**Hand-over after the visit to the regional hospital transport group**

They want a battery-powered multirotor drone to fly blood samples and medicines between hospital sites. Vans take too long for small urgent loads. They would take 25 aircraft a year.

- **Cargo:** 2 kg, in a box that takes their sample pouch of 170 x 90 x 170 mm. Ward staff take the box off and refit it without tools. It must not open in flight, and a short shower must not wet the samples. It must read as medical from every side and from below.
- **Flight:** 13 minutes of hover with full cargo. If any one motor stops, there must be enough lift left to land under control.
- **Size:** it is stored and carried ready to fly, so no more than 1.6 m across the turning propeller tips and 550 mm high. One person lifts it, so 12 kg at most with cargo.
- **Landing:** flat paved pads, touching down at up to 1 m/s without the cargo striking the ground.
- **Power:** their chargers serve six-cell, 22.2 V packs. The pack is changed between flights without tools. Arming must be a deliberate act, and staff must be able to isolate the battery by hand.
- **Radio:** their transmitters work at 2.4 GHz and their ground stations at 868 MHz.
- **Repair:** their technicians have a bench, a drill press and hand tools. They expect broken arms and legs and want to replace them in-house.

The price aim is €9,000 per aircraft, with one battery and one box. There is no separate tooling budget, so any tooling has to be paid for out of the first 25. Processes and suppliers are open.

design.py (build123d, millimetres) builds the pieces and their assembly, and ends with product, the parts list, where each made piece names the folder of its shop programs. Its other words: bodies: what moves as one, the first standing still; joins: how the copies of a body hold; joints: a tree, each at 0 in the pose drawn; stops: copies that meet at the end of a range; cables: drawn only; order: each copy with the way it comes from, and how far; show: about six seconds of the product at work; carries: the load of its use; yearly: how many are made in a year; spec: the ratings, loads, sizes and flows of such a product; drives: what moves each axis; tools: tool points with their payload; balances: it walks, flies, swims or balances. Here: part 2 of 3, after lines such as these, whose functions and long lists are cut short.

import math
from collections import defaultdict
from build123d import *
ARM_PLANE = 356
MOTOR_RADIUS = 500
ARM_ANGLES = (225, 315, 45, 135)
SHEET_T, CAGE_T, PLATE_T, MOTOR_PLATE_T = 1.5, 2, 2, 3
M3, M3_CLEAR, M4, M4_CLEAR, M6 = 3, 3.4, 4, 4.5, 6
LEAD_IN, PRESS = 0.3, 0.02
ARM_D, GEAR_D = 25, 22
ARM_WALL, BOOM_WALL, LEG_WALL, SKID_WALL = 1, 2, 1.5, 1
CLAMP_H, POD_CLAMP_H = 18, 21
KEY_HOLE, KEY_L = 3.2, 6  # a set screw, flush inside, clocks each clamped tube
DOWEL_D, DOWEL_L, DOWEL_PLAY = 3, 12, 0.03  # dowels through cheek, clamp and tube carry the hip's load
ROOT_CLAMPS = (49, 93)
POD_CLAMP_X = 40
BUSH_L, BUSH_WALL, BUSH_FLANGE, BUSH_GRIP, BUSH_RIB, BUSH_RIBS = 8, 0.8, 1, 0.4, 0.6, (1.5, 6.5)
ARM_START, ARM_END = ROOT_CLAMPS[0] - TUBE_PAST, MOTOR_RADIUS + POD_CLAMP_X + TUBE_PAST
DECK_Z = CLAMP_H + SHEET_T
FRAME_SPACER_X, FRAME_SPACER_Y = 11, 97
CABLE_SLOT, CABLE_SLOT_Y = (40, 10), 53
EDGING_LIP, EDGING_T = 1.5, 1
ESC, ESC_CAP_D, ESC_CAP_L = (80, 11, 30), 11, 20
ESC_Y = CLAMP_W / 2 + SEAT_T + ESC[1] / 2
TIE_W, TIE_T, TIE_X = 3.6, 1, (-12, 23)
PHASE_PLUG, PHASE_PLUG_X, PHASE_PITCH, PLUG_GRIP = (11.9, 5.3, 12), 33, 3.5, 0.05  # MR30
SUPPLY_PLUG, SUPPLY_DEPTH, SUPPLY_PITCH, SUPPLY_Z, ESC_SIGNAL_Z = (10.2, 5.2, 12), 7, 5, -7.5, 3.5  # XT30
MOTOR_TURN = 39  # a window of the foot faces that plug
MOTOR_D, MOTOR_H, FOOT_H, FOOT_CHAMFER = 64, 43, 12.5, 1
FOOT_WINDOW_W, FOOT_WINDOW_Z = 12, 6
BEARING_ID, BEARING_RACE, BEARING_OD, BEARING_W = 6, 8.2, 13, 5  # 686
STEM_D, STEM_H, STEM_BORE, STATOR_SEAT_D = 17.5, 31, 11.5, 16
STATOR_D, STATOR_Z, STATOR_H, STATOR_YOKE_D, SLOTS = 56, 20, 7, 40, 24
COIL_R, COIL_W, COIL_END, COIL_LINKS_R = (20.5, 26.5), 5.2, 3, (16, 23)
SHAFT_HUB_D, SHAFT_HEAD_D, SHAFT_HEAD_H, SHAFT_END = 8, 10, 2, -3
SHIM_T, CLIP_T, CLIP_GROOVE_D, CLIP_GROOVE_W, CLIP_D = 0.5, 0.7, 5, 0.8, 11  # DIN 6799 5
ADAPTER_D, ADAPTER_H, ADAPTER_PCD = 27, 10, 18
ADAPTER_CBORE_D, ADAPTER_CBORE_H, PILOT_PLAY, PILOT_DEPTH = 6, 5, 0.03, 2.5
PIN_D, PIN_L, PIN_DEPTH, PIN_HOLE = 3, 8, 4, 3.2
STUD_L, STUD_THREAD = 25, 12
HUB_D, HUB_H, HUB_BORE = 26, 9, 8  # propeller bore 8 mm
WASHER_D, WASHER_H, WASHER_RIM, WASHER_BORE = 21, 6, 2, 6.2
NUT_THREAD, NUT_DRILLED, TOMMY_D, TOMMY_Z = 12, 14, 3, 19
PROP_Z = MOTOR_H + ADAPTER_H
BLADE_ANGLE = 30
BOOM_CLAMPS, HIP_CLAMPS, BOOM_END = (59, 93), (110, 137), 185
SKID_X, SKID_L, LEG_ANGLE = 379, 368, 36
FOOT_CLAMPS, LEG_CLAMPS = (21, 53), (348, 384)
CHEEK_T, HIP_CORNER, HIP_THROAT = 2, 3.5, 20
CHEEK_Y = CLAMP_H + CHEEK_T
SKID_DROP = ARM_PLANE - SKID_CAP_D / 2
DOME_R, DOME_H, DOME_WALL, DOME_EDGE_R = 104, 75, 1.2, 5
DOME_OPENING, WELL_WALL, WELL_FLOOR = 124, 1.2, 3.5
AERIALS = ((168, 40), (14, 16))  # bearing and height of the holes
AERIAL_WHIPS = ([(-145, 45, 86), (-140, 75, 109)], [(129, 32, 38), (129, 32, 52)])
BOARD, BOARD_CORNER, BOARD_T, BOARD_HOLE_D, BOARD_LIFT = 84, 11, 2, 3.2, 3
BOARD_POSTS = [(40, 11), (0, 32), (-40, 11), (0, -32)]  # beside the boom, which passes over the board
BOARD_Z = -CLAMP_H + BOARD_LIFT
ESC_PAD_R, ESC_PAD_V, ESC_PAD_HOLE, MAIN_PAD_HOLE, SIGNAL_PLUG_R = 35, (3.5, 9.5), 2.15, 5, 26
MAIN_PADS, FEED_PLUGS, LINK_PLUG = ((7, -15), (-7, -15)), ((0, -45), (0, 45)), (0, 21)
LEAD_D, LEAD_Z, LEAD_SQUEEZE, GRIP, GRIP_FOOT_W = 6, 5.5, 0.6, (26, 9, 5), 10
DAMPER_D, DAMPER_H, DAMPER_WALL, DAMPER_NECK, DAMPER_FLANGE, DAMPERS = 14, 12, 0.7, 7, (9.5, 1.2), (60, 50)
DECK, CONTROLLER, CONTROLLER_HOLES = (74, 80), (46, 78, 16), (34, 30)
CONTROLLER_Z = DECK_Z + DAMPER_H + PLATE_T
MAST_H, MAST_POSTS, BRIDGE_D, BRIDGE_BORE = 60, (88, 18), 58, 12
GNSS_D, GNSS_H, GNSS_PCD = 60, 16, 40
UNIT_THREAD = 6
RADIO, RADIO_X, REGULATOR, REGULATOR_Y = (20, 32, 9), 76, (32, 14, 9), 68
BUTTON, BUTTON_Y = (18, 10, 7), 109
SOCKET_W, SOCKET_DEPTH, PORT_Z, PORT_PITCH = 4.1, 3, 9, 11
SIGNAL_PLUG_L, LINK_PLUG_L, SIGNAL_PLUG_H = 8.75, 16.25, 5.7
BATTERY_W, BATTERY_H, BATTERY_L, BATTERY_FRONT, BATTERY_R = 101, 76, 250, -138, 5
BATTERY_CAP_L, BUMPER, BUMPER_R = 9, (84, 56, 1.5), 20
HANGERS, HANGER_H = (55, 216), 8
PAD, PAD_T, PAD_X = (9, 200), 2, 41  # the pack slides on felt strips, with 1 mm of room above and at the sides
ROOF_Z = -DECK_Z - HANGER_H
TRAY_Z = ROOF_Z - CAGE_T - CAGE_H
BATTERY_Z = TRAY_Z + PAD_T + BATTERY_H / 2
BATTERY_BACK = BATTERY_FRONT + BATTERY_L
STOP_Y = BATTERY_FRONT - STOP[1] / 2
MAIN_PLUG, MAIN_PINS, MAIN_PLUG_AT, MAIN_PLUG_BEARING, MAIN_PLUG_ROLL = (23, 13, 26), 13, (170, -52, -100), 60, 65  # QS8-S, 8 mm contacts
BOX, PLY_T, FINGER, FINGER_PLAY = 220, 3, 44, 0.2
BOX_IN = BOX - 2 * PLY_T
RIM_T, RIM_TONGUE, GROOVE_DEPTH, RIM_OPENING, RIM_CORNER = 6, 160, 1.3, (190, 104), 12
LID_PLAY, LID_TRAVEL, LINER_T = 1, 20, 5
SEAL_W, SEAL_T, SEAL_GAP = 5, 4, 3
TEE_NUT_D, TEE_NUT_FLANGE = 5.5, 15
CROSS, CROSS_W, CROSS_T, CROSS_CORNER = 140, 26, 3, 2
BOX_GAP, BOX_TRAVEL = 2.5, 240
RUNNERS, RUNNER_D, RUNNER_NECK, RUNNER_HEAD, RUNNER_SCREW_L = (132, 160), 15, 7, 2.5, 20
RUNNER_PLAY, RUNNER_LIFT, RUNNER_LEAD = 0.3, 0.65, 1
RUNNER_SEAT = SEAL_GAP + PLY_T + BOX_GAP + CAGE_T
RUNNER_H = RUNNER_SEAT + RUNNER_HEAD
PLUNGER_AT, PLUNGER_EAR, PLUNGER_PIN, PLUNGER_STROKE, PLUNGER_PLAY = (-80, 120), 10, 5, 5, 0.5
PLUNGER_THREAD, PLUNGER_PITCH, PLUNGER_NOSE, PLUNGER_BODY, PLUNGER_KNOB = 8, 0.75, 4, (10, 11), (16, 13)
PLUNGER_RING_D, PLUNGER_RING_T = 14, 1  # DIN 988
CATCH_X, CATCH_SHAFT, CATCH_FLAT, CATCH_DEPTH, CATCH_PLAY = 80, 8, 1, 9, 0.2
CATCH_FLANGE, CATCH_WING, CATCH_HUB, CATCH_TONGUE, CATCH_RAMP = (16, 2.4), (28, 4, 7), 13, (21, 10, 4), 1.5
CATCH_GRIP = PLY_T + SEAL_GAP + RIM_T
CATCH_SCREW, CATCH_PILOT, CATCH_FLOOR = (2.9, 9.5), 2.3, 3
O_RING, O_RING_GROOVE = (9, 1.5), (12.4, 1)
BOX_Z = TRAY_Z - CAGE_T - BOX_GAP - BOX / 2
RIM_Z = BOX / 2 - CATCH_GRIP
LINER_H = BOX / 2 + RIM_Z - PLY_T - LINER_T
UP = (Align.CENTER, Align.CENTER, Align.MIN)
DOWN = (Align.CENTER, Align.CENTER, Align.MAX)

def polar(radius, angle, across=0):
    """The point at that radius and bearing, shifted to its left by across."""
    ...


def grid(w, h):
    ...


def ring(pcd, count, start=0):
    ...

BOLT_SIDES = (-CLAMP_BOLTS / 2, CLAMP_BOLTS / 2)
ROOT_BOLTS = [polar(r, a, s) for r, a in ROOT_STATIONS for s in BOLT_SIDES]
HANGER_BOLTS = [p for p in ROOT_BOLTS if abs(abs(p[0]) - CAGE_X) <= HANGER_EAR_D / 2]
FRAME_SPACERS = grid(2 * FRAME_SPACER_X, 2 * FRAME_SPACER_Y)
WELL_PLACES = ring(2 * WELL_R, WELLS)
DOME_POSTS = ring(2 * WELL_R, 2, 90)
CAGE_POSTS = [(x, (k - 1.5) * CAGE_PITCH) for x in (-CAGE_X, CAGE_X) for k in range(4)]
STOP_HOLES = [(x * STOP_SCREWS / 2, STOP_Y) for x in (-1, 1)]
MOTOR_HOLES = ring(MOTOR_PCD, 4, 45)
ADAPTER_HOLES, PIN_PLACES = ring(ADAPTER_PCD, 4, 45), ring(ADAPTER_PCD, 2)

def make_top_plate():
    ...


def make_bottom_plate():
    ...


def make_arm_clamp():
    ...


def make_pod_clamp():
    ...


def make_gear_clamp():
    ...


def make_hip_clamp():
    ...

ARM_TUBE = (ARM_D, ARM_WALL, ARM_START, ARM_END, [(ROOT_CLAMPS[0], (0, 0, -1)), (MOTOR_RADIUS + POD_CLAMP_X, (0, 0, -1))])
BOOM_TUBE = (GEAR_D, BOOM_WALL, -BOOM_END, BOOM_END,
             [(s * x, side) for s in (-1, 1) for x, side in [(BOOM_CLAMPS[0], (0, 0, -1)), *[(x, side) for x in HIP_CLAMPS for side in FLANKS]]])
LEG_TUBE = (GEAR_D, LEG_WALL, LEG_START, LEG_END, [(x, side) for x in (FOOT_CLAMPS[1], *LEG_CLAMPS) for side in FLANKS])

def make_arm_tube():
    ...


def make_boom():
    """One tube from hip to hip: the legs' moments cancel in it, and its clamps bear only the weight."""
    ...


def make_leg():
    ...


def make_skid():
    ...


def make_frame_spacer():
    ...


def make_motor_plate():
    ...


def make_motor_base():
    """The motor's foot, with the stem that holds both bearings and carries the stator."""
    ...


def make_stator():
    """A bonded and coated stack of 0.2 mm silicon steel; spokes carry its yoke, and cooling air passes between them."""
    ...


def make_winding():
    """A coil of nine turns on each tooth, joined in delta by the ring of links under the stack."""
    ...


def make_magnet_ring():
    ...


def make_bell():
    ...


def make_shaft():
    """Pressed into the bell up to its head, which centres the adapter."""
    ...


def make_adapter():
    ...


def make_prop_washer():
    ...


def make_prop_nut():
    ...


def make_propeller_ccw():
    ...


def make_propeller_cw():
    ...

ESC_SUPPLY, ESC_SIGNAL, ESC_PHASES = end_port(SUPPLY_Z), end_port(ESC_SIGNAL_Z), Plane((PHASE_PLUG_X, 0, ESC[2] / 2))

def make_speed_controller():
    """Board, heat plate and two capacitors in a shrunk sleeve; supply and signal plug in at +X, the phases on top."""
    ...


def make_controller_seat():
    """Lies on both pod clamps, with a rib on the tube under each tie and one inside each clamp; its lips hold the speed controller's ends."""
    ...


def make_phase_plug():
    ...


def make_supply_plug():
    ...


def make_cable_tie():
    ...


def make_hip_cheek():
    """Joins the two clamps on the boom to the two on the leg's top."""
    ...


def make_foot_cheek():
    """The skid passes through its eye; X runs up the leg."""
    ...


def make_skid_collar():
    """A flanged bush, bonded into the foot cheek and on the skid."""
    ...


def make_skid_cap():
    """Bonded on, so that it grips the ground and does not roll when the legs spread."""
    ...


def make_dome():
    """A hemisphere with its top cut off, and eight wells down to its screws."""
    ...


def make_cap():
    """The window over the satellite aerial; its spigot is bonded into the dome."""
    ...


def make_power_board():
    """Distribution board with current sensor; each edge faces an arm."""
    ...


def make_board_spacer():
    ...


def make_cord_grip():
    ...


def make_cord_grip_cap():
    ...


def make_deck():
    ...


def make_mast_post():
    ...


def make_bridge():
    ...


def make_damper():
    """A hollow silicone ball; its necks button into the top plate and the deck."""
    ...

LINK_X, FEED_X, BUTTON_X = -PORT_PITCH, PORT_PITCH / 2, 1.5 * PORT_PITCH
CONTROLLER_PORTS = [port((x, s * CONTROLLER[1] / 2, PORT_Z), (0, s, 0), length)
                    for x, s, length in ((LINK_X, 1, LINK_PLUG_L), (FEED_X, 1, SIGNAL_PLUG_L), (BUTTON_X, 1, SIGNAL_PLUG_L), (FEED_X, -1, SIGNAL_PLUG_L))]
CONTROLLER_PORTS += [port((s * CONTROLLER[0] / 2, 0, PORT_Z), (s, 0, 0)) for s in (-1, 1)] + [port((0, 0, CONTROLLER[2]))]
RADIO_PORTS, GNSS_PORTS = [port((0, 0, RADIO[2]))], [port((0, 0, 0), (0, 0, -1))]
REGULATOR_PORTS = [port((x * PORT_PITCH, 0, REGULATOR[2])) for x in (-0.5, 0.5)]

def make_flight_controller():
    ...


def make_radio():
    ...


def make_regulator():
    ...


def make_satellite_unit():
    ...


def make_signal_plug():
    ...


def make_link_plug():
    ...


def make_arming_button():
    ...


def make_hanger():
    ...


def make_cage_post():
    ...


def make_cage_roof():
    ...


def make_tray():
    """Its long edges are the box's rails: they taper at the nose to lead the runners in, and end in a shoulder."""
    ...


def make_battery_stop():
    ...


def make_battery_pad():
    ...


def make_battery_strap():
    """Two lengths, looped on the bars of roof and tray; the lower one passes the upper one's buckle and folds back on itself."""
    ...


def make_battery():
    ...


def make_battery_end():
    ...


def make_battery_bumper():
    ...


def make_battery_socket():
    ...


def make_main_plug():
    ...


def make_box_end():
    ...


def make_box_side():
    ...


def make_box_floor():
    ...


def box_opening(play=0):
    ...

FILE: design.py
def make_box_rim():
    """Housed in all four walls; the box hangs by the nuts in its corners."""
    opening = box_opening()
    with BuildPart() as rim:
        with BuildSketch():
            Rectangle(BOX_IN, BOX_IN)
            for turn in (0, 90):
                Rectangle(BOX_IN + 2 * GROOVE_DEPTH - FINGER_PLAY, RIM_TONGUE, rotation=turn)
            add(opening, mode=Mode.SUBTRACT)
        extrude(amount=RIM_T)
        with Locations(*grid(*RUNNERS)):
            Hole(TEE_NUT_D / 2)
    return rim.part


def make_box_lid():
    """Covers the walls, and drops over the four runners; its tab lifts it, and takes the plunger. Its face grain runs fore and aft."""
    with BuildPart() as lid:
        with BuildSketch() as outline:
            Rectangle(BOX, BOX)
            with Locations((PLUNGER_AT[0], PLUNGER_AT[1] - PLUNGER_EAR)):
                RectangleRounded(4 * PLUNGER_EAR, 4 * PLUNGER_EAR, PLUNGER_EAR - 2)
            fillet([v for v in outline.vertices() if abs(v.Y) < BOX / 2 + 1], 1)
        extrude(amount=PLY_T)
        with Locations(*grid(*RUNNERS)):
            Hole(RUNNER_D / 2 + RUNNER_PLAY)
        with Locations((-CATCH_X, 0), (CATCH_X, 0)):
            Hole(CATCH_SHAFT / 2 + CATCH_PLAY)
        with Locations(PLUNGER_AT):
            Hole((PLUNGER_PIN + PLUNGER_PLAY) / 2)
    return lid.part


def make_lid_seal():
    """Stands round the rim's opening, inside the runners' holes."""
    opening = box_opening()
    with BuildPart() as seal:
        with BuildSketch():
            add(opening)
            offset(amount=SEAL_W)
            add(opening, mode=Mode.SUBTRACT)
        extrude(amount=SEAL_T)
    return seal.part


def make_runner():
    """Screwed on the rim; its head rides on the tray's edge."""
    with BuildPart() as runner:
        Cylinder(RUNNER_D / 2, RUNNER_H, align=UP)
        chamfer(runner.edges().filter_by(GeomType.CIRCLE), LEAD_IN)
        with BuildSketch(Plane.XY.offset(RUNNER_SEAT)):
            Circle(RUNNER_D)
            Circle(RUNNER_NECK / 2, mode=Mode.SUBTRACT)
        extrude(amount=-CAGE_T - RUNNER_LIFT, mode=Mode.SUBTRACT)
        chamfer([e for e in runner.edges().filter_by(GeomType.CIRCLE) if e.radius > RUNNER_NECK and 1 < e.center().Z < RUNNER_H - 1], RUNNER_LEAD)
        Hole(M4_CLEAR / 2)
    return runner.part


def catch_drive(play):
    """The shaft's end, with its flat."""
    with BuildSketch() as section:
        Circle(CATCH_SHAFT / 2 + play)
        with Locations((CATCH_FLAT - CATCH_SHAFT / 2 - play, 0)):
            Rectangle(CATCH_SHAFT, CATCH_SHAFT, align=(Align.MAX, Align.CENTER), mode=Mode.SUBTRACT)
    return section.sketch


def make_catch_wing():
    """The O-ring under its flange keeps the rain out and holds the catch as it is set."""
    drive = catch_drive(0)
    with BuildPart() as wing:
        with Locations((0, 0, CATCH_PLAY)):
            Box(*CATCH_WING, rotation=(0, 0, 90), align=UP)
            fillet(wing.edges().filter_by(Axis.X).group_by(Axis.Z)[-1], CATCH_WING[1])
            Cylinder(CATCH_FLANGE[0] / 2, CATCH_FLANGE[1], align=UP)
            Cylinder(O_RING_GROOVE[0] / 2, O_RING_GROOVE[1], align=UP, mode=Mode.SUBTRACT)
        with Locations((0, 0, -PLY_T + CATCH_PLAY)):
            Cylinder(CATCH_SHAFT / 2, PLY_T + O_RING_GROOVE[1], align=UP)
        extrude(drive, amount=-CATCH_DEPTH)
        chamfer(wing.edges().group_by(Axis.Z)[0], LEAD_IN)
        with Locations((0, 0, -CATCH_DEPTH)):
            Cylinder(CATCH_PILOT / 2, CATCH_SCREW[1] - CATCH_FLOOR + 1, align=UP, mode=Mode.SUBTRACT)
    return wing.part


def make_catch_tongue():
    """Swings under the rim; its ramps draw the lid down."""
    reach, width, thickness = CATCH_TONGUE
    socket = catch_drive(CATCH_PLAY)
    with BuildPart() as tongue:
        with BuildSketch(Plane.XY.offset(-CATCH_GRIP)):
            SlotCenterPoint(((reach - width / 2) / 2, 0), (0, 0), width)
        extrude(amount=-thickness)
        chamfer(tongue.edges().group_by(Axis.Z)[-1], CATCH_RAMP)
        with Locations((0, 0, -PLY_T)):
            Cylinder(CATCH_HUB / 2, CATCH_GRIP + thickness - PLY_T, align=DOWN)
        extrude(socket, amount=-CATCH_DEPTH, mode=Mode.SUBTRACT)
        with Locations(Plane((0, 0, -CATCH_GRIP - thickness), z_dir=(0, 0, -1))):
            CounterBoreHole(M3_CLEAR / 2, CATCH_SHAFT / 2 - 0.5, CATCH_GRIP + thickness - CATCH_DEPTH - CATCH_FLOOR)
    return tongue.part


def make_cross():
    with BuildPart() as cross:
        with BuildSketch():
            for turn in (0, 90):
                RectangleRounded(CROSS, CROSS_W, CROSS_CORNER, rotation=turn)
        extrude(amount=CROSS_T)
    return cross.part


def make_floor_liner():
    with BuildPart() as liner:
        Box(BOX_IN, BOX_IN, LINER_T, align=UP)
    return liner.part


def make_wall_liner():
    with BuildPart() as liner:
        Box(BOX_IN - LINER_T, LINER_H, LINER_T, align=UP)
    return liner.part


def make_lid_liner():
    opening = box_opening(2 * LID_PLAY)
    with BuildPart() as liner:
        extrude(opening, amount=LINER_T)
        with Locations((-CATCH_X, 0), (CATCH_X, 0)):
            Hole(CATCH_HUB / 2 + LID_PLAY)
    return liner.part


# ---------------------------------------------------------------- standard parts

def washer(bore, outside, height):
    with BuildPart() as part:
        Cylinder(outside / 2, height, align=UP)
        Hole(bore / 2)
    return part.part


def tube_insert(d, wall, open_end):
    """Pushed into a tube's end: an open bush where cables pass its edge, a plug elsewhere."""
    neck = d / 2 - wall - BUSH_GRIP / 2
    with BuildPart() as insert:
        Cylinder(d / 2, BUSH_FLANGE, align=UP)
        Cylinder(neck, BUSH_L, align=DOWN)
        rims = insert.edges().filter_by(GeomType.CIRCLE).group_by(Axis.Z)
        chamfer([*rims[0], *rims[-1]], LEAD_IN)
        with Locations(*[(0, 0, -z) for z in BUSH_RIBS]):
            Cone(neck, neck + BUSH_GRIP, BUSH_RIB)
        with Locations((0, 0, -BUSH_L)):
            Cylinder(neck - BUSH_WALL, BUSH_L + (BUSH_FLANGE if open_end else 0), align=UP, mode=Mode.SUBTRACT)
    return insert.part


def make_arm_bush():
    return tube_insert(ARM_D, ARM_WALL, open_end=True)


def make_tube_plug():
    return tube_insert(GEAR_D, LEG_WALL, open_end=False)


def make_boom_plug():
    return tube_insert(GEAR_D, BOOM_WALL, open_end=False)


def make_bearing_inner():
    return washer(BEARING_ID, BEARING_RACE, BEARING_W)


def make_bearing_outer():
    with BuildPart() as outer:
        Cylinder(BEARING_OD / 2, BEARING_W, align=UP)
        chamfer(outer.edges().filter_by(GeomType.CIRCLE), LEAD_IN)
        Hole(BEARING_RACE / 2 + 0.2)
    return outer.part


def make_shim():
    return washer(BEARING_ID + 0.1, SHAFT_HUB_D, SHIM_T)


def make_clip():
    with BuildPart() as clip:
        Cylinder(CLIP_D / 2, CLIP_T, align=UP)
        Hole(CLIP_GROOVE_D / 2)
        Box(CLIP_D, CLIP_GROOVE_D - 0.8, CLIP_T, align=(Align.MIN, Align.CENTER, Align.MIN), mode=Mode.SUBTRACT)
    return clip.part


def dowel(d, length):
    with BuildPart() as pin:
        Cylinder(d / 2, length, align=UP)
        chamfer(pin.edges().filter_by(GeomType.CIRCLE), LEAD_IN)
    return pin.part


def make_drive_pin():
    return dowel(PIN_D, PIN_L)


def make_hip_dowel():
    return dowel(DOWEL_D, DOWEL_L)


def screw(length, head, d=M3):
    """The head "cap" is ISO 4762, "button" ISO 7380, "set" ISO 4026."""
    heads = {("cap", M3): (3, 5.5, 2.5, 1.6), ("button", M3): (1.65, 5.7, 2, 1), ("button", M4): (2.2, 7.6, 2.5, 1.3), ("set", M3): (0, M3, 1.5, 2)}
    top, across, key, depth = heads[head, d]
    with BuildPart() as part:
        Cylinder(d / 2, length, align=DOWN)
        chamfer(part.edges().sort_by(Axis.Z)[0], 0.12 * d)
        if head == "cap":
            Cylinder(across / 2, top, align=UP)
            chamfer(part.edges().sort_by(Axis.Z)[-1], 0.25)
        if head == "button":
            crown, rim = (0.65 * key, top), (across / 2, 0.15 * top)
            with BuildSketch(Plane.XZ):
                with BuildLine():
                    Polyline(crown, (0, top), (0, 0), (across / 2, 0), rim)
                    RadiusArc(rim, crown, -d)
                make_face()
            revolve(axis=Axis.Z)
        with BuildSketch(Plane.XY.offset(top)):
            RegularPolygon(key / 2, 6, major_radius=False)
        extrude(amount=-depth, mode=Mode.SUBTRACT)
    return part.part


def make_catch_screw():
    d, length = CATCH_SCREW
    with BuildPart() as part:
        Cylinder(d / 2, length, align=DOWN)
        chamfer(part.edges().sort_by(Axis.Z)[0], 1.1)
        Cylinder(2.75, 2.4, align=UP)
        chamfer(part.edges().sort_by(Axis.Z)[-1], 1)
    return part.part


def make_o_ring():
    with BuildPart() as seal:
        Torus(sum(O_RING) / 2, O_RING[1] / 2)
    return seal.part


def make_plunger_ring():
    """Lies under the plunger's hexagon, so that the lid's tab passes under its nose."""
    return washer(PLUNGER_THREAD + 0.1, PLUNGER_RING_D, PLUNGER_RING_T)


def make_plunger_body():
    """Screwed into the tray, down on its ring; the spring inside is not drawn"""
    flats, height = PLUNGER_BODY
    with BuildPart() as body:
        with BuildSketch():
            RegularPolygon(flats / 2, 6, major_radius=False)
        extrude(amount=height)
        Cylinder(PLUNGER_THREAD / 2, PLUNGER_NOSE, align=DOWN)
        Hole(PLUNGER_PIN / 2 + 0.05)
        with Locations((0, 0, 1)):
            Cylinder(PLUNGER_PIN / 2 + 1.1, PLUNGER_STROKE + 2, align=UP, mode=Mode.SUBTRACT)
    return body.part


def make_plunger_knob():
    """The knob with its pin, and the collar that ends its stroke."""
    d, height = PLUNGER_KNOB
    with BuildPart() as knob:
        with Locations((0, 0, PLUNGER_BODY[1])):
            Cone(PLUNGER_BODY[0] / 2, d / 2, height - 4, align=UP)
            Cylinder(PLUNGER_PIN / 2, PLUNGER_BODY[1] + PLUNGER_NOSE + PLUNGER_STROKE, align=DOWN)
        with Locations((0, 0, PLUNGER_BODY[1] + height)):
            Cylinder(d / 2, 4, align=DOWN)
        rims = knob.edges().filter_by(GeomType.CIRCLE).group_by(Axis.Z)
        chamfer([*rims[0], *rims[-1]], 0.8)
        with Locations((0, 0, 1)):
            Cylinder(PLUNGER_PIN / 2 + 1, 2, align=UP)
    return knob.part


def make_lock_nut():
    with BuildPart() as nut:
        with BuildSketch():
            RegularPolygon(2.75, 6, major_radius=False)
        extrude(amount=2.4)
        with Locations((0, 0, 2.4)):
            Cone(2.6, 2.2, 1.6, align=UP)
        Hole(M3 / 2)
    return nut.part


def make_slot_grommet():
    """Edging strip, laid round a cable slot of the top plate."""
    length, width = CABLE_SLOT
    with BuildPart() as grommet:
        with BuildSketch(Plane.XY.offset(-EDGING_T), Plane.XY.offset(SHEET_T)):
            SlotOverall(length + 2 * EDGING_LIP, width + 2 * EDGING_LIP)
        extrude(amount=EDGING_T)
        with BuildSketch():
            SlotOverall(length, width)
        extrude(amount=SHEET_T)
        with BuildSketch():
            SlotOverall(length - 2 * EDGING_T, width - 2 * EDGING_T)
        extrude(amount=SHEET_T + EDGING_T, both=True, mode=Mode.SUBTRACT)
    return grommet.part


def make_tee_nut():
    with BuildPart() as nut:
        Cylinder(TEE_NUT_FLANGE / 2, 1, align=UP)
        Cylinder(TEE_NUT_D / 2, RIM_T - 0.5, align=DOWN)
        Hole(M4 / 2)
    return nut.part


# ---------------------------------------------------------------- where each copy stands, and how it gets there

places, joins, order, cables = defaultdict(list), [], [], []
bodies, joints, drives, senses, adapters = {"frame": []}, [], [], {}, {}
CENTRE = Pos(0, 0, ARM_PLANE)
FLIP = Rot(180, 0, 0)


def point(frame, local):
    return [round(v, 3) for v in (frame * Pos(*local)).position]


def way(frame, local):
    return [round(v, 6) for v in (frame * Pos(*local)).position - frame.position]


def facing(origin, z, x=None):
    return Location(Plane(origin, x_dir=x, z_dir=z))


def copy(piece, frame):
    places[piece].append(frame)
    return f"{piece}-{len(places[piece])}"


def put(steps, piece, *frames, come=(0, 0, 1), travel=60, **more):
    """One step of the order: these copies arrive from come, in their own coordinates."""
    names = [copy(piece, frame) for frame in frames]
    steps.append({"put": names, "from": way(frames[0], come), "travel": travel, **more} if steps else {"put": names})
    return list(names)


def put_group(steps, name, inner, frame, come=(0, 0, 1), travel=100):
    order.append({"group": name, "steps": inner})
    steps.append({"put": ["@" + name], "from": way(frame, come), "travel": travel} if steps else {"put": ["@" + name]})


def pattern(frame, points, z, flip=False):
    return [frame * Pos(x, y, z) * (FLIP if flip else Location()) for x, y in points]


def join(how, names, other):
    joins.extend([name, other, how] for name in names)


def plug_in(steps, unit, ports):
    """A plug in each socket of that copy."""
    piece, number = unit.rsplit("-", 1)
    for socket, length in ports:
        seat = places[piece][int(number) - 1] * Location(socket) * Pos(0, 0, -SOCKET_DEPTH)
        join("press", put(steps, "Link plug" if length == LINK_PLUG_L else "Signal plug", seat, travel=8), unit)


def put_tube(steps, piece, size, insert, frame, come=(0, 0, 1)):
    """A tube that arrives with an insert in each end."""
    inner = []
    [name] = put(inner, piece, frame)
    for x, side in zip(size[2:4], (-1, 1)):
        join("press", put(inner, insert, frame * facing((x, 0, 0), (side, 0, 0)), travel=15), name)
    put_group(steps, name + " with inserts", inner, frame, come, 60)


def across(frame, stations, back):
    """The frames of clamp halves on a tube that runs along the given frame's X: Z along the tube, Y toward the half's plate."""
    return [frame * facing((x, 0, 0), (1, 0, 0), Vector(back).cross(Vector(1, 0, 0))) for x in stations]


def on_back(frames, reach, sides=BOLT_SIDES):
    return [f * facing((s, reach, 0), (0, 1, 0)) for f in frames for s in sides]


def lay_keyed(steps, piece, plain, with_key, size):
    """Lays two halves on their plate; one brings the key for a tube of that size."""
    inner = []
    names = put(steps, piece, plain, come=(0, -1, 0)) + put(inner, piece, with_key)
    join("glue", put(inner, "Key screw", *on_back([with_key], size[0] / 2 - size[1] + KEY_L, [0]), travel=15), names[1])  # thread locker
    put_group(steps, "keyed " + names[1], inner, with_key, (0, -1, 0), 60)
    return names


def cable(d, finish, frame, corners, radius=None):
    """A cable along straight runs between these corners, bent at three diameters."""
    radius = radius or 3 * d + 0.2
    corners = [Vector(c) for c in corners]
    legs = [(b - a).normalized() for a, b in zip(corners, corners[1:])]
    through = [(corners[0], legs[0])]
    for corner, before, after in zip(corners[1:], legs, legs[1:]):
        back = radius * math.tan(math.radians(before.get_angle(after)) / 2)
        for spot, heading in ((corner - before * back, before), (corner + after * back, after)):
            if (spot - through[-1][0]).length > 0.5:
                through.append((spot, heading))
            else:
                through[-1] = (through[-1][0], heading)
    through.append((corners[-1], legs[-1]))
    cables.append({"d": d, "finish": finish, "through": [["frame", point(frame, tuple(p)), way(frame, tuple(t))] for p, t in through]})


def build_motor(name, plate, sense, upper):
    """A motor, as it is sold, with its adapter and its plate. The rotor turns in the given sense, seen from above."""
    foot = plate * Rot(0, 0, MOTOR_TURN)
    spin = foot * Rot(0, 0, (BLADE_ANGLE - math.degrees(math.atan2(*way(foot, (1, 0, 0))[1::-1]))) * (1 if upper else -1))
    bearings = [foot * Pos(0, 0, z) for z in (0, STEM_H - BEARING_W)]
    fixed = [copy(piece, foot) for piece in ("Motor base", "Stator", "Winding")] + [copy("Bearing outer ring", b) for b in bearings]
    turning = [copy(piece, spin) for piece in ("Bell", "Magnet ring", "Shaft")] + [copy("Bearing inner ring", b) for b in bearings]
    turning += [copy("Shim", foot * Pos(0, 0, -SHIM_T)), copy("Clip", foot * Pos(0, 0, -SHIM_T - CLIP_T))]
    steps, seat = [{"put": fixed + turning}], []
    [adapter] = put(seat, "Adapter", spin * Pos(0, 0, MOTOR_H))
    pins = put(seat, "Drive pin", *pattern(spin, PIN_PLACES, PROP_Z - PIN_DEPTH), travel=35)
    join("press", pins, adapter)
    put_group(steps, name + " seat", seat, spin, travel=20)
    screws = put(steps, "Cap screw", *pattern(spin, ADAPTER_HOLES, PROP_Z - ADAPTER_CBORE_H), travel=45)
    put(steps, "Motor plate", plate * Pos(0, 0, -MOTOR_PLATE_T), come=(0, 0, -1), travel=15)
    put(steps, "Button screw", *pattern(foot, MOTOR_HOLES, -MOTOR_PLATE_T, flip=True), travel=15)

    bodies[name], senses[name], adapters[name] = [*turning, adapter, *pins, *screws], sense, adapter
    joints.append({"name": name, "type": "hinge", "on": "frame", "moves": name, "at": point(foot, (0, 0, PROP_Z)), "axis": [0, 0, 1]})
    drives.append({"joint": name, "by": [fixed[1], turning[1]], "rated": 0.4, "peak": 0.6, "speed": 6000 * 6, "brake": False})
    return steps, spin


def build_propeller(steps, name, spin, upper):
    """The lower propellers stand the same way up as the upper ones, so that all blow downward."""
    hub = spin * (Pos(0, 0, PROP_Z) if upper else Pos(0, 0, PROP_Z + HUB_H) * FLIP)
    piece = "Propeller CCW" if senses[name] > 0 else "Propeller CW"
    bodies[name] += put(steps, piece, hub, come=(0, 0, 1 if upper else -1), travel=40)
    bodies[name] += put(steps, "Prop washer", spin * Pos(0, 0, PROP_Z + HUB_H), travel=25)
    bodies[name] += put(steps, "Prop nut", spin * Pos(0, 0, PROP_Z + HUB_H + WASHER_H), travel=20)
    join("glue", bodies[name][-1:], adapters[name])  # thread locker; the drive pins take the torque


def build_arm(corner, angle, sense):
    """A tube with its pod: two motors on plates, bolted round it, and a speed controller on each side."""
    arm = CENTRE * Rot(0, 0, angle)
    pod, reach = arm * Pos(MOTOR_RADIUS, 0, 0), POD_CLAMP_H + MOTOR_PLATE_T
    upper, top = build_motor(corner + " upper", pod * Pos(0, 0, reach), sense, True)
    lower, bottom = build_motor(corner + " lower", pod * FLIP * Pos(0, 0, reach), -sense, False)
    rotors.extend([(corner + " upper", top, True), (corner + " lower", bottom, False)])
    steps, stations = [], (-POD_CLAMP_X, POD_CLAMP_X)
    below, above = across(pod, stations, (0, 0, -1)), across(pod, stations, (0, 0, 1))
    put_group(steps, corner + " lower motor", lower, pod)
    halves = lay_keyed(steps, "Pod clamp", *below, ARM_TUBE)
    put_tube(steps, "Arm tube", ARM_TUBE, "Arm bush", arm)
    put(steps, "Pod clamp", *above, come=(0, 1, 0))
    put_group(steps, corner + " upper motor", upper, pod, travel=30)
    put(steps, "Long bolt", *on_back(above, reach))
    put(steps, "Lock nut", *on_back(below, reach), travel=15)
    controllers = []
    for side in (pod, pod * FLIP):
        [seat] = put(steps, "Controller seat", side, come=(0, 1, 0), travel=40)
        esc = side * Pos(0, ESC_Y, 0)
        controllers += put(steps, "Speed controller", esc, come=(0, 1, 0), travel=40)
        join("glue", [*halves, controllers[-1]], seat)  # double-sided tape, which peels off for a change
        for plug, socket, depth in (("Phase plug", ESC_PHASES, PHASE_PLUG[2] / 2), ("Supply plug", ESC_SUPPLY, SUPPLY_DEPTH), ("Signal plug", ESC_SIGNAL, SOCKET_DEPTH)):
            join("press", put(steps, plug, esc * Location(socket) * Pos(0, 0, -depth), travel=12), controllers[-1])  # sprung contacts hold it
    for x in TIE_X:
        join("tie", controllers, put(steps, "Cable tie", pod * Pos(x, 0, 0), in_place="tied")[0])
    return steps


def build_leg(steps, angle):
    """A hip on one end of the boom, the leg, the T-joint and the skid. The bolts' heads face the nose."""
    boom = CENTRE * Rot(0, 0, angle)
    leg = boom * Pos(SKID_X, 0, -SKID_DROP) * Rot(0, -90 - LEG_ANGLE, 0)
    front = Vector(0, 1 if angle else -1, 0)
    rear = -front
    hip, foot, collars = [], [], []

    def put_hip_cheek(into, toward):
        y = toward.Y * (CLAMP_H + CHEEK_T / 2) + CHEEK_T / 2
        put(into, "Hip cheek", boom * facing((0, y, 0), (0, -1, 0), (1, 0, 0)), come=(0, 0, -toward.Y), travel=20)

    def put_foot_cheek(into, toward):
        cheek, inner = leg * facing(toward * CLAMP_H, toward, (1, 0, 0)), []
        [name] = put(inner, "Foot cheek", cheek)
        collars.extend(put(inner, "Skid collar", cheek * Pos(0, 0, CHEEK_T), travel=10))
        join("glue", collars[-1:], name)
        put_group(into, name + " with collar", inner, cheek, travel=20)

    fore, aft = [across(boom, HIP_CLAMPS, toward) + across(leg, LEG_CLAMPS, toward) for toward in (front, rear)]
    put_hip_cheek(hip, front)
    put(hip, "Clamp bolt", *on_back(fore, CHEEK_Y))
    halves = put(hip, "Hip clamp", *fore, come=(0, -1, 0))
    put_group(steps, f"hip {angle}", hip, boom, front, 60)
    put_tube(steps, "Leg", LEG_TUBE, "Tube plug", leg, rear)
    halves += put(steps, "Hip clamp", *aft, come=(0, 1, 0))
    put_hip_cheek(steps, rear)
    for half, frame in zip(halves, fore + aft):
        join("press", put(steps, "Hip dowel", *on_back([frame], CHEEK_Y - DOWEL_L, [0]), travel=20), half)
    put(steps, "Lock nut", *on_back(aft, CHEEK_Y), travel=15)

    fore, aft = across(leg, FOOT_CLAMPS, front), across(leg, FOOT_CLAMPS, rear)
    put_foot_cheek(foot, front)
    put(foot, "Clamp bolt", *on_back(fore, CHEEK_Y))
    lay_keyed(foot, "Gear clamp", *fore, LEG_TUBE)
    put_group(steps, f"foot {angle}", foot, leg, front, 60)
    put(steps, "Gear clamp", *aft, come=(0, 1, 0))
    put_foot_cheek(steps, rear)
    put(steps, "Lock nut", *on_back(aft, CHEEK_Y), travel=15)
    [skid] = put(steps, "Skid", leg * Rot(0, 0, 90), come=(1, 0, 0), travel=SKID_L)
    caps = [put(steps, "Skid cap", leg * facing(toward * SKID_L / 2, toward), travel=35)[0] for toward in (front, rear)]
    join("glue", collars + caps, skid)


def build_lid(steps, top):
    """The lid with its liner and two turn catches, fitted on the rim; top is the lid's upper face."""
    lid = []
    [lid_name] = put(lid, "Box lid", top * Pos(0, 0, -PLY_T))
    [liner] = put(lid, "Lid liner", top * Pos(0, 0, -PLY_T - LINER_T), come=(0, 0, -1), travel=15)
    join("glue", [liner], lid_name)
    put_group(steps, "box lid", lid, top, travel=30)
    bodies["lid"] = [lid_name, liner]
    for name, angle in (("left catch", 0), ("right catch", 180)):
        catch = top * Rot(0, 0, angle) * Pos(CATCH_X, 0, 0)
        [o_ring] = put(steps, "Catch O-ring", catch * Pos(0, 0, (CATCH_PLAY + O_RING_GROOVE[1]) / 2), travel=20)
        [wing] = put(steps, "Catch wing", catch, travel=20)
        bodies[name] = [wing, o_ring, *put(steps, "Catch tongue", catch, come=(0, 0, -1), travel=20),
                        *put(steps, "Catch screw", catch * Pos(0, 0, -CATCH_DEPTH - CATCH_FLOOR) * FLIP, travel=20)]
        joints.append({"name": name, "type": "hinge", "on": "lid", "moves": name, "at": point(catch, (0, 0, 0)), "axis": [0, 0, 1], "holds_by": [o_ring, lid_name]})


def build_box():
    """The finger-jointed box with its liner, crosses, runners and lid."""
    box, steps, rim = CENTRE * Pos(0, 0, BOX_Z), [], []
    sides = [box * facing((*polar(BOX / 2, a), 0), (*polar(-1, a), 0), (*polar(1, a - 90), 0)) for a in (0, 180, 90, 270)]
    [floor] = put(steps, "Box floor", box * Pos(0, 0, -BOX / 2))
    padding = put(steps, "Floor liner", box * Pos(0, 0, PLY_T - BOX / 2))
    join("glue", padding, floor)
    liners = [put(steps, "Wall liner", s * Pos(LINER_T / 2, RIM_Z - LINER_H / 2, PLY_T), come=(0, 0, -1))[0] for s in sides]
    [rim_name] = put(rim, "Box rim", box * Pos(0, 0, RIM_Z))
    nuts = put(rim, "Tee nut", *pattern(box, grid(*RUNNERS), RIM_Z, flip=True), travel=15)
    join("press", nuts, rim_name)  # prongs bite the wood
    seal = put(rim, "Lid seal", box * Pos(0, 0, RIM_Z + RIM_T), travel=15)
    join("glue", seal, rim_name)
    runners = put(rim, "Runner", *pattern(box, grid(*RUNNERS), RIM_Z + RIM_T), travel=15)
    runners += put(rim, "Runner screw", *pattern(box, grid(*RUNNERS), RIM_Z + RIM_T + RUNNER_H), travel=30)
    build_lid(rim, box * Pos(0, 0, BOX / 2))
    put_group(steps, "box rim", rim, box, travel=30)
    walls = [put(steps, piece, s, come=(0, 0, -1), travel=20)[0] for piece, s in zip(("Box side", "Box side", "Box end", "Box end"), sides)]
    crosses = [put(steps, "Cross", s * FLIP, travel=10)[0] for s in [*sides, box * Pos(0, 0, -BOX / 2)]]
    for wall, liner, cross in zip(walls, liners, crosses):
        join("glue", [floor, rim_name, liner, cross], wall)
    for end in walls[2:]:
        join("glue", walls[:2], end)
    join("glue", crosses[-1:], floor)
    bodies["box"] = [floor, rim_name, *walls, *padding, *liners, *nuts, *seal, *runners, *crosses]
    return steps

def build_drone():
    steps = []
    # Bottom plate, with the distribution board and the frame spacers
    [bottom] = put(steps, "Bottom plate", CENTRE * Pos(0, 0, -DECK_Z))
    put(steps, "Board spacer", *pattern(CENTRE, BOARD_POSTS, -CLAMP_H), travel=10)
    put(steps, "Power board", CENTRE * Pos(0, 0, BOARD_Z), travel=20)
    put(steps, "Board screw", *pattern(CENTRE, BOARD_POSTS[:3], BOARD_Z + BOARD_T), travel=20)
    grip = CENTRE * Pos(*BOARD_POSTS[3], LEAD_Z)
    put(steps, "Cord grip", grip, travel=20)
    put(steps, "Cord grip cap", grip * FLIP, come=(0, 0, -1), travel=20)
    put(steps, "Grip screw", grip * Pos(0, 0, GRIP[2]), travel=45)
    put(steps, "Lock nut", *pattern(CENTRE, BOARD_POSTS, -DECK_Z, flip=True), travel=10)
    put(steps, "Frame spacer", *pattern(CENTRE, FRAME_SPACERS + DOME_POSTS, -CLAMP_H), travel=20)
    put(steps, "Button screw", *pattern(CENTRE, FRAME_SPACERS + DOME_POSTS, -DECK_Z, flip=True), travel=15)
    join("glue", put(steps, "Arming button", CENTRE * Pos(0, BUTTON_Y, -CLAMP_H), travel=20), bottom)  # double-sided tape

    # Landing gear and arms in their root clamps
    gear = []
    put_tube(gear, "Boom", BOOM_TUBE, "Boom plug", CENTRE)
    for angle in (0, 180):
        build_leg(gear, angle)
    limbs = [("landing gear", (0, 180), gear, "Gear clamp", BOOM_CLAMPS, BOOM_TUBE)]
    limbs += [(corner, (angle,), build_arm(corner, angle, sense), "Arm clamp", ROOT_CLAMPS, ARM_TUBE)
              for corner, angle, sense in zip(("front right", "front left", "rear left", "rear right"), ARM_ANGLES, (1, -1, 1, -1))]
    for name, angles, inner, piece, stations, size in limbs:
        roots = [CENTRE * Rot(0, 0, angle) for angle in angles]
        for root in roots:
            lay_keyed(steps, piece, *across(root, stations[::-1], (0, 0, -1)), size)
        put_group(steps, name, inner, CENTRE, travel=60)
        put(steps, piece, *[frame for root in roots for frame in across(root, stations, (0, 0, 1))], come=(0, 1, 0))

    # Top plate, fitted out on the bench
    top, deck, bridge = [], [], []
    masts = grid(*MAST_POSTS)
    [top_name] = put(top, "Top plate", CENTRE * Pos(0, 0, CLAMP_H))
    join("snap", put(top, "Slot grommet", *pattern(CENTRE, ring(2 * CABLE_SLOT_Y, 2, 90), CLAMP_H), travel=10), top_name)
    dampers = put(top, "Damper", *pattern(CENTRE, grid(*DAMPERS), DECK_Z), travel=20)
    join("snap", dampers, top_name)
    put(top, "Mast post", *pattern(CENTRE, masts, DECK_Z), travel=20)
    put(top, "Button screw", *pattern(CENTRE, masts, CLAMP_H, flip=True), travel=15)
    for piece, x, y, ports in (("Receiver", -RADIO_X, 0, RADIO_PORTS), ("Telemetry radio", RADIO_X, 0, RADIO_PORTS),
                               ("Regulator", 0, -REGULATOR_Y, REGULATOR_PORTS), ("Regulator", 0, REGULATOR_Y, REGULATOR_PORTS)):
        [unit] = put(top, piece, CENTRE * Pos(x, y, DECK_Z), travel=80)
        join("glue", [unit], top_name)  # double-sided tape, which peels off for a change
        plug_in(top, unit, ports)
    put_group(steps, "top plate", top, CENTRE)
    short = [p for p in ROOT_BOLTS if p not in HANGER_BOLTS]
    put(steps, "Clamp bolt", *pattern(CENTRE, short, DECK_Z))
    put(steps, "Lock nut", *pattern(CENTRE, short, -DECK_Z, flip=True), travel=15)
    put(steps, "Long bolt", *pattern(CENTRE, HANGER_BOLTS, DECK_Z))
    put(steps, "Button screw", *pattern(CENTRE, FRAME_SPACERS, DECK_Z), travel=15)

    # Battery cage
    cage, tray, pads = [], [], [(-PAD_X, 0), (PAD_X, 0)]
    [roof] = put(cage, "Cage roof", CENTRE * Pos(0, 0, ROOF_Z - CAGE_T))
    join("glue", put(cage, "Battery pad", *pattern(CENTRE, pads, ROOF_Z - CAGE_T - PAD_T), come=(0, 0, -1), travel=10), roof)
    put(cage, "Cage post", *pattern(CENTRE, CAGE_POSTS, TRAY_Z), come=(0, 0, -1), travel=10)
    put(cage, "Button screw", *pattern(CENTRE, CAGE_POSTS, ROOF_Z), travel=15)
    put(steps, "Hanger", *pattern(CENTRE, HANGER_BOLTS + grid(*HANGERS), ROOF_Z), come=(0, 0, -1), travel=25)
    put_group(steps, "cage", cage, CENTRE, (0, 0, -1), 60)
    put(steps, "Lock nut", *pattern(CENTRE, HANGER_BOLTS, ROOF_Z - CAGE_T, flip=True), travel=100)
    put(steps, "Hanger bolt", *pattern(CENTRE, grid(*HANGERS), ROOF_Z - CAGE_T, flip=True), travel=100)
    for x, y in grid(*HANGERS):
        steps.append({"put": [copy("Lock nut", CENTRE * Pos(x, y, -CLAMP_H))], "path": [[0, 0, 10], [0, math.copysign(30, y), 0]]})
    [tray_name] = put(tray, "Tray", CENTRE * Pos(0, 0, TRAY_Z - CAGE_T))
    join("glue", put(tray, "Battery pad", *pattern(CENTRE, pads, TRAY_Z), travel=10), tray_name)
    put(tray, "Battery stop", CENTRE * Pos(0, STOP_Y, TRAY_Z), travel=10)
    put(tray, "Button screw", *pattern(CENTRE, STOP_HOLES, TRAY_Z - CAGE_T, flip=True), travel=15)
    put(tray, "Plunger ring", CENTRE * Pos(*PLUNGER_AT, TRAY_Z), travel=10)
    plunger = CENTRE * Pos(*PLUNGER_AT, TRAY_Z + PLUNGER_RING_T)
    put(tray, "Plunger body", plunger, travel=20)
    knob = copy("Plunger knob", plunger)
    tray[-1]["put"].append(knob)
    put_group(steps, "tray", tray, CENTRE, (0, 0, -1), 40)
    put(steps, "Button screw", *pattern(CENTRE, CAGE_POSTS, TRAY_Z - CAGE_T, flip=True), travel=15)

    # Flight controller on its damped deck, the satellite unit above it, and the dome
    [deck_name] = put(deck, "Deck", CENTRE * Pos(0, 0, DECK_Z + DAMPER_H))
    [controller] = put(deck, "Flight controller", CENTRE * Pos(0, 0, CONTROLLER_Z), travel=20)
    put(deck, "Short screw", *pattern(CENTRE, grid(*CONTROLLER_HOLES), DECK_Z + DAMPER_H, flip=True), travel=15)
    put_group(steps, "deck", deck, CENTRE)
    join("snap", dampers, deck_name)
    plug_in(steps, controller, CONTROLLER_PORTS)
    put(bridge, "Bridge", CENTRE * Pos(0, 0, DECK_Z + MAST_H))
    [satellite] = put(bridge, "Satellite unit", CENTRE * Pos(0, 0, DECK_Z + MAST_H + PLATE_T), travel=20)
    put(bridge, "Short screw", *pattern(CENTRE, ring(GNSS_PCD, 2, 90), DECK_Z + MAST_H, flip=True), travel=15)
    plug_in(bridge, satellite, GNSS_PORTS)
    put_group(steps, "bridge", bridge, CENTRE, travel=40)
    put(steps, "Button screw", *pattern(CENTRE, masts, DECK_Z + MAST_H + PLATE_T), travel=30)
    dome = []
    [dome_name] = put(dome, "Dome", CENTRE * Pos(0, 0, DECK_Z))
    join("glue", put(dome, "Cap", CENTRE * Pos(0, 0, DECK_Z + DOME_H), travel=15), dome_name)
    put_group(steps, "dome", dome, CENTRE)
    put(steps, "Cap screw", *pattern(CENTRE, WELL_PLACES, DECK_Z + WELL_FLOOR), travel=110)

    # The box slides on from the nose while the plunger is pulled
    put_group(steps, "cargo box", build_box(), CENTRE, (0, -1, 0), BOX_TRAVEL + BOX / 2)
    steps[-1]["aside"] = {knob: [0, 0, PLUNGER_STROKE]}
    bodies["plunger"], freed, box_top = [knob], {"plunger": PLUNGER_STROKE}, point(CENTRE, (0, 0, BOX_Z + BOX / 2))
    joints.extend([
        {"name": "plunger", "type": "slide", "on": "frame", "moves": "plunger", "at": point(plunger, (0, 0, 0)), "axis": [0, 0, 1], "range": [0, PLUNGER_STROKE]},
        {"name": "box", "type": "slide", "on": "frame", "moves": "box", "at": box_top, "axis": [0, -1, 0], "range": [0, BOX_TRAVEL], "after": freed, "comes_out": True,
         "holds_by": [knob, "Box lid-1"]},
        {"name": "lid", "type": "slide", "on": "box", "moves": "lid", "at": box_top, "axis": [0, 0, 1], "range": [0, LID_TRAVEL], "comes_out": True,
         "after": {**freed, "box": BOX_TRAVEL, "left catch": 90, "right catch": 90}, "holds_by": ["Catch tongue-1", "Box rim-1"]}])

    # The battery goes in at the tail; the propellers come next, and the main plug last
    pack = CENTRE * facing((0, BATTERY_FRONT + BATTERY_L / 2, BATTERY_Z), (0, -1, 0), (1, 0, 0))
    [case] = put(steps, "Battery", pack, come=(0, 0, -1), travel=BATTERY_L + 30)
    for end in (pack, pack * FLIP):
        steps[-1]["put"] += [copy("Battery end", end * Pos(0, 0, BATTERY_L / 2 - BATTERY_CAP_L)), copy("Battery bumper", end * Pos(0, 0, BATTERY_L / 2 - BUMPER[2]))]
        join("glue", [case, steps[-1]["put"][-1]], steps[-1]["put"][-2])  # the pack is sold in one piece
    join("tie", [roof, tray_name], put(steps, "Battery strap", CENTRE, in_place="tied")[0])
    for rotor in rotors:
        build_propeller(steps, *rotor)
    [plug] = put(steps, "Main plug", PLUG, come=(0, -1, 0), travel=40)
    join("press", put(steps, "Battery socket", PLUG, come=(1, 0, 0), travel=15), plug)  # it comes on the pack's leads, and sprung contacts hold it
    order.extend(steps)


def build_harness():
    red, black, grey = "#c01820 plastic", "black rubber", "#303030 plastic"
    board_top = BOARD_Z + BOARD_T
    plug_top = board_top + 4

    # From the distribution board to the main plug, and on to the battery's tail
    for finish, (x, y), side, out, on in (
            (red, MAIN_PADS[0], 1, [(39, -78, 8), (70, -108, -2), (120, -106, -50)], [(156, 60, -98), (85, 138, -101), (30, 138, -95)]),
            (black, MAIN_PADS[1], -1, [(30, -78, -5), (67, -103, -20), (120, -106, -62)], [(144, 60, -82), (95, 145, -57), (30, 140, -46)])):
        at = lambda along: Vector(point(PLUG, (along, 0, side * MAIN_PINS / 2))) - CENTRE.position
        length = MAIN_PLUG[0]
        cable(LEAD_D, finish, CENTRE, [(x, y, board_top), (x, y, LEAD_Z), (x, -45, LEAD_Z), *out, at(-length - 20), at(-length)])
        cable(LEAD_D, finish, CENTRE, [at(length), at(length + 15), *on, (on[-1][0], BATTERY_BACK + 1, on[-1][2])])

    supply_end, signal_end = SUPPLY_PLUG[2] - SUPPLY_DEPTH, -SOCKET_DEPTH
    for angle in ARM_ANGLES:
        arm = CENTRE * Rot(0, 0, angle)
        for side in (1, -1):
            # Supply and signal of one speed controller, through the arm's bore to their plugs
            for d, finish, radius, pad_v, start, lane, z, mouth_z, loop, end, end_z in (
                    (3, red, ESC_PAD_R, ESC_PAD_V[0], board_top, 2.2, -1, 0, 10.6, supply_end, SUPPLY_Z + SUPPLY_PITCH / 2),
                    (3, black, ESC_PAD_R, ESC_PAD_V[1], board_top, 6, -1, -5 * side, 10.6, supply_end, SUPPLY_Z - SUPPLY_PITCH / 2),
                    (1.6, grey, SIGNAL_PLUG_R, 1.2, plug_top, 2, 5, 5, 6.5, signal_end, ESC_SIGNAL_Z)):
                cable(d, finish, arm, [(radius, side * pad_v, start), (radius, side * pad_v, z), (ARM_START + 22, side * lane, z), (ARM_END + loop, side * lane, mouth_z),
                                       (ARM_END + loop, side * ESC_Y, side * end_z), (MOTOR_RADIUS + ESC[0] / 2 + end, side * ESC_Y, side * end_z)])
            # Three phases from the plug, through a window in the motor's foot, up to the winding
            pod = arm * Pos(MOTOR_RADIUS, 0, 0) * (FLIP if side < 0 else Location())
            foot = POD_CLAMP_H + MOTOR_PLATE_T
            for k, finish in ((-1, black), (0, red), (1, black)):
                x, lane, z = PHASE_PLUG_X + k * PHASE_PITCH, -k * PHASE_PITCH, foot + FOOT_WINDOW_Z + 3
                cable(3.4, finish, pod, [(x, ESC_Y, (ESC[2] + PHASE_PLUG[2]) / 2), (*polar(math.hypot(x, ESC_Y), MOTOR_TURN, lane), z),
                                         (*polar(24, MOTOR_TURN, lane), z), (*polar(17.5, MOTOR_TURN, lane), foot + STATOR_Z - COIL_END - 1)])

    # Under the dome; each of these leads has several cores
    outlet, face, lid = CONTROLLER_Z + PORT_Z, CONTROLLER[1] / 2 - SOCKET_DEPTH, DECK_Z + REGULATOR[2] - SOCKET_DEPTH
    for s, feed, x in zip((-1, 1), FEED_PLUGS, (-14, -FEED_X)):
        slot, unit = s * CABLE_SLOT_Y, s * REGULATOR_Y
        cable(2, red, CENTRE, [(*feed, plug_top), (*feed, -3), (x, slot, 1), (x, slot, outlet - 4), (-FEED_X, unit, outlet - 4), (-FEED_X, unit, lid)])
        cable(2, red, CENTRE, [(FEED_X, unit, lid), (FEED_X, unit, outlet), (FEED_X, s * face, outlet)])
        cable(2, grey, CENTRE, [(s * RADIO_X, 0, DECK_Z + RADIO[2] - SOCKET_DEPTH), (s * RADIO_X, 0, outlet), (s * (CONTROLLER[0] / 2 - SOCKET_DEPTH), 0, outlet)])
    cable(3, grey, CENTRE, [(*LINK_PLUG, plug_top), (*LINK_PLUG, 6), (LINK_X, CABLE_SLOT_Y, 6), (LINK_X, CABLE_SLOT_Y, outlet), (LINK_X, face, outlet)])
    low = BUTTON[2] / 2 - CLAMP_H
    cable(2, grey, CENTRE, [(FRAME_SPACER_X / 2, BUTTON_Y - BUTTON[1] / 2, low), (FRAME_SPACER_X / 2, 68, low), (BUTTON_X, CABLE_SLOT_Y, low),
                            (BUTTON_X, CABLE_SLOT_Y, outlet), (BUTTON_X, face, outlet)])
    for (bearing, height), whip in zip(AERIALS, AERIAL_WHIPS):
        side, z = math.copysign(1, polar(1, bearing)[0]), DECK_Z + height
        foot = (side * RADIO_X, 8)
        cable(1.2, "#9a9a9a plastic", CENTRE, [(*foot, DECK_Z + RADIO[2]), (*foot, z), (*polar(80, bearing), z), (*polar(122, bearing), z), *whip])
    high, low = DECK_Z + MAST_H + PLATE_T + SOCKET_DEPTH, CONTROLLER_Z + CONTROLLER[2] - SOCKET_DEPTH
    for x, finish in ((-1.5, red), (1.5, grey)):  # the satellite unit's supply, and its return with the data cores; a slack loop leaves the deck free
        cable(2, finish, CENTRE, [(x, 0, high), (x, 0, high - 12.5), (x, 28, high - 12.5), (x, 28, low + 12.5), (x, 0, low + 12.5), (x, 0, low)])


rotors = []
PLUG = CENTRE * Pos(*MAIN_PLUG_AT) * Rot(0, 0, MAIN_PLUG_BEARING) * Rot(MAIN_PLUG_ROLL, 0, 0)
build_drone()
build_harness()


def copies(name, piece):
    return [place * piece for place in places[name]]


if __name__ == "__main__":
    assembly = Compound(children=[
        *copies("Bottom plate", make_bottom_plate()),  # Bottom plate
        *copies("Top plate", make_top_plate()),  # Top plate
        *copies("Frame spacer", make_frame_spacer()),  # Frame spacer
        *copies("Arm clamp", make_arm_clamp()),  # Arm clamp
        *copies("Arm tube", make_arm_tube()),  # Arm tube
        *copies("Arm bush", make_arm_bush()),  # Arm bush
        *copies("Pod clamp", make_pod_clamp()),  # Pod clamp
        *copies("Motor plate", make_motor_plate()),  # Motor plate
        *copies("Motor base", make_motor_base()),  # Motor base
        *copies("Bearing outer ring", make_bearing_outer()),  # Bearing outer ring
        *copies("Bearing inner ring", make_bearing_inner()),  # Bearing inner ring
        *copies("Stator", make_stator()),  # Stator
        *copies("Winding", make_winding()),  # Winding
        *copies("Magnet ring", make_magnet_ring()),  # Magnet ring
        *copies("Bell", make_bell()),  # Bell
        *copies("Shaft", make_shaft()),  # Shaft
        *copies("Shim", make_shim()),  # Shim
        *copies("Clip", make_clip()),  # Clip
        *copies("Adapter", make_adapter()),  # Adapter
        *copies("Drive pin", make_drive_pin()),  # Drive pin
        *copies("Propeller CCW", make_propeller_ccw()),  # Propeller CCW
        *copies("Propeller CW", make_propeller_cw()),  # Propeller CW
        *copies("Prop washer", make_prop_washer()),  # Prop washer
        *copies("Prop nut", make_prop_nut()),  # Prop nut
        *copies("Controller seat", make_controller_seat()),  # Controller seat
        *copies("Speed controller", make_speed_controller()),  # Speed controller
        *copies("Phase plug", make_phase_plug()),  # Phase plug
        *copies("Supply plug", make_supply_plug()),  # Supply plug
        *copies("Cable tie", make_cable_tie()),  # Cable tie
        *copies("Boom", make_boom()),  # Boom
        *copies("Boom plug", make_boom_plug()),  # Boom plug
        *copies("Gear clamp", make_gear_clamp()),  # Gear clamp
        *copies("Hip clamp", make_hip_clamp()),  # Hip clamp
        *copies("Hip cheek", make_hip_cheek()),  # Hip cheek
        *copies("Hip dowel", make_hip_dowel()),  # Hip dowel
        *copies("Leg", make_leg()),  # Leg
        *copies("Tube plug", make_tube_plug()),  # Tube plug
        *copies("Foot cheek", make_foot_cheek()),  # Foot cheek
        *copies("Skid collar", make_skid_collar()),  # Skid collar
        *copies("Skid", make_skid()),  # Skid
        *copies("Skid cap", make_skid_cap()),  # Skid cap
        *copies("Power board", make_power_board()),  # Power board
        *copies("Board spacer", make_board_spacer()),  # Board spacer
        *copies("Cord grip", make_cord_grip()),  # Cord grip
        *copies("Cord grip cap", make_cord_grip_cap()),  # Cord grip cap
        *copies("Slot grommet", make_slot_grommet()),  # Slot grommet
        *copies("Damper", make_damper()),  # Damper
        *copies("Deck", make_deck()),  # Deck
        *copies("Flight controller", make_flight_controller()),  # Flight controller
        *copies("Mast post", make_mast_post()),  # Mast post
        *copies("Bridge", make_bridge()),  # Bridge
        *copies("Satellite unit", make_satellite_unit()),  # Satellite unit
        *copies("Receiver", make_radio()),  # Receiver
        *copies("Telemetry radio", make_radio()),  # Telemetry radio
        *copies("Regulator", make_regulator()),  # Regulator
        *copies("Arming button", make_arming_button()),  # Arming button
        *copies("Signal plug", make_signal_plug()),  # Signal plug
        *copies("Link plug", make_link_plug()),  # Link plug
        *copies("Dome", make_dome()),  # Dome
        *copies("Cap", make_cap()),  # Cap
        *copies("Hanger", make_hanger()),  # Hanger
        *copies("Cage roof", make_cage_roof()),  # Cage roof
        *copies("Cage post", make_cage_post()),  # Cage post
        *copies("Tray", make_tray()),  # Tray
        *copies("Battery pad", make_battery_pad()),  # Battery pad
        *copies("Battery stop", make_battery_stop()),  # Battery stop
        *copies("Battery strap", make_battery_strap()),  # Battery strap
        *copies("Battery", make_battery()),  # Battery
        *copies("Battery end", make_battery_end()),  # Battery end
        *copies("Battery bumper", make_battery_bumper()),  # Battery bumper
        *copies("Battery socket", make_battery_socket()),  # Battery socket
        *copies("Main plug", make_main_plug()),  # Main plug
        *copies("Plunger ring", make_plunger_ring()),  # Plunger ring
        *copies("Plunger body", make_plunger_body()),  # Plunger body
        *copies("Plunger knob", make_plunger_knob()),  # Plunger knob
        *copies("Box floor", make_box_floor()),  # Box floor
        *copies("Box end", make_box_end()),  # Box end
        *copies("Box side", make_box_side()),  # Box side
        *copies("Box rim", make_box_rim()),  # Box rim
        *copies("Box lid", make_box_lid()),  # Box lid
        *copies("Lid seal", make_lid_seal()),  # Lid seal
        *copies("Runner", make_runner()),  # Runner
        *copies("Catch wing", make_catch_wing()),  # Catch wing
        *copies("Catch tongue", make_catch_tongue()),  # Catch tongue
        *copies("Catch O-ring", make_o_ring()),  # Catch O-ring
        *copies("Catch screw", make_catch_screw()),  # Catch screw
        *copies("Cross", make_cross()),  # Cross
        *copies("Floor liner", make_floor_liner()),  # Floor liner
        *copies("Wall liner", make_wall_liner()),  # Wall liner
        *copies("Lid liner", make_lid_liner()),  # Lid liner
        *copies("Tee nut", make_tee_nut()),  # Tee nut
        *copies("Runner screw", screw(RUNNER_SCREW_L, "button", M4)),  # Runner screw
        *copies("Clamp bolt", screw(45, "cap")),  # Clamp bolt
        *copies("Long bolt", screw(55, "cap")),  # Long bolt
        *copies("Cap screw", screw(10, "cap")),  # Cap screw
        *copies("Board screw", screw(12, "cap")),  # Board screw
        *copies("Grip screw", screw(35, "cap")),  # Grip screw
        *copies("Hanger bolt", screw(16, "button")),  # Hanger bolt
        *copies("Button screw", screw(8, "button")),  # Button screw
        *copies("Short screw", screw(6, "button")),  # Short screw
        *copies("Key screw", screw(KEY_L, "set")),  # Key screw
        *copies("Lock nut", make_lock_nut()),  # Lock nut
    ])


def made(material, finish, *names, **more):
    return {name: {"folder": name.lower().replace(" ", "_"), "material": material, "finish": finish, **more} for name in names}


def bought(what, finish=None, grams=None, **more):
    return {"bought": what, **({"finish": finish} if finish else {}), **({"grams": grams} if grams else {}), **more}


def carbon_tube(size, grams):
    d, wall, start, end, keys = size
    return bought(f"roll-wrapped carbon fibre tube {d} x {d - 2 * wall:g}, cut to {end - start:g}" + " and drilled" * bool(keys), CARBON, grams, material="carbon fibre")


def thread(d, start, end, male=False):
    return {"male": male, "d": d, "pitch": {M3: 0.5, M4: 0.7, M6: 1, PLUNGER_THREAD: PLUNGER_PITCH}[d], "from": list(start), "to": list(end)}


def tapped(points, start=0, end=UNIT_THREAD):
    return [thread(M3, (x, y, start), (x, y, end)) for x, y in points]


ALUMINIUM, AIRCRAFT_ALLOY, LAMINATE = "aluminium 6061-T6", "aluminium 7075-T6", "phenolic laminate"
BLACK, CARBON, STAINLESS = "black anodised", "#161616 plastic", "stainless steel"
MOTOR = "brushless outrunner motor 64 x 43, 400 rpm/V, 22.2 V 550 W, factory-balanced, with preloaded bearings"
BATTERY = "lithium polymer battery 6S 22.2 V 20 Ah 25C in a hard case, with protection board and thermistor"
PLUNGER = "spring-loaded index plunger M8 x 0.75 for thin sheet, pin 5, stroke 5, without rest position"

product = {
    "name": "Coaxial eight-rotor medical delivery drone",
    "yearly": 25,
    "pieces": {
        **made(AIRCRAFT_ALLOY, BLACK, "Bottom plate", "Top plate", "Hip cheek", "Foot cheek", "Motor plate", "Cage roof", "Tray",
               "Arm clamp", "Pod clamp", "Gear clamp", "Hip clamp"),
        **made(LAMINATE, CARBON, "Deck", "Bridge"),
        **made(ALUMINIUM, BLACK, "Skid collar", "Frame spacer", "Mast post", "Battery stop", "Runner"),
        **made(ALUMINIUM, "aluminium", "Cage post", "Hanger", "Prop washer"),
        **made(AIRCRAFT_ALLOY, "aluminium", "Adapter", threads=[thread(M6, (0, 0, ADAPTER_H + STUD_L), (0, 0, ADAPTER_H + STUD_L - STUD_THREAD), male=True)]),
        **made(AIRCRAFT_ALLOY, "aluminium", "Prop nut", threads=[thread(M6, (0, 0, 0), (0, 0, NUT_THREAD))]),
        **made("rubber EPDM", "black rubber", "Skid cap"),
        **made("PA12", "#26262a paint", "Dome"),
        **made("PA12", "white paint", "Cap"),
        **made("PA12", "#303030 plastic", "Cord grip", "Cord grip cap", "Controller seat", "Catch wing", "Catch tongue"),
        **made("FR4", "green", "Power board"),
        **made("plywood", "#a8141e paint", "Box floor", "Box end", "Box side", "Box rim", "Box lid"),
        **made("plywood", "white paint", "Cross"),
        **made("foam", "dark grey foam", "Floor liner", "Wall liner", "Lid liner"),
        **made("felt", "black felt", "Battery pad"),
        "Arm tube": carbon_tube(ARM_TUBE, 58),
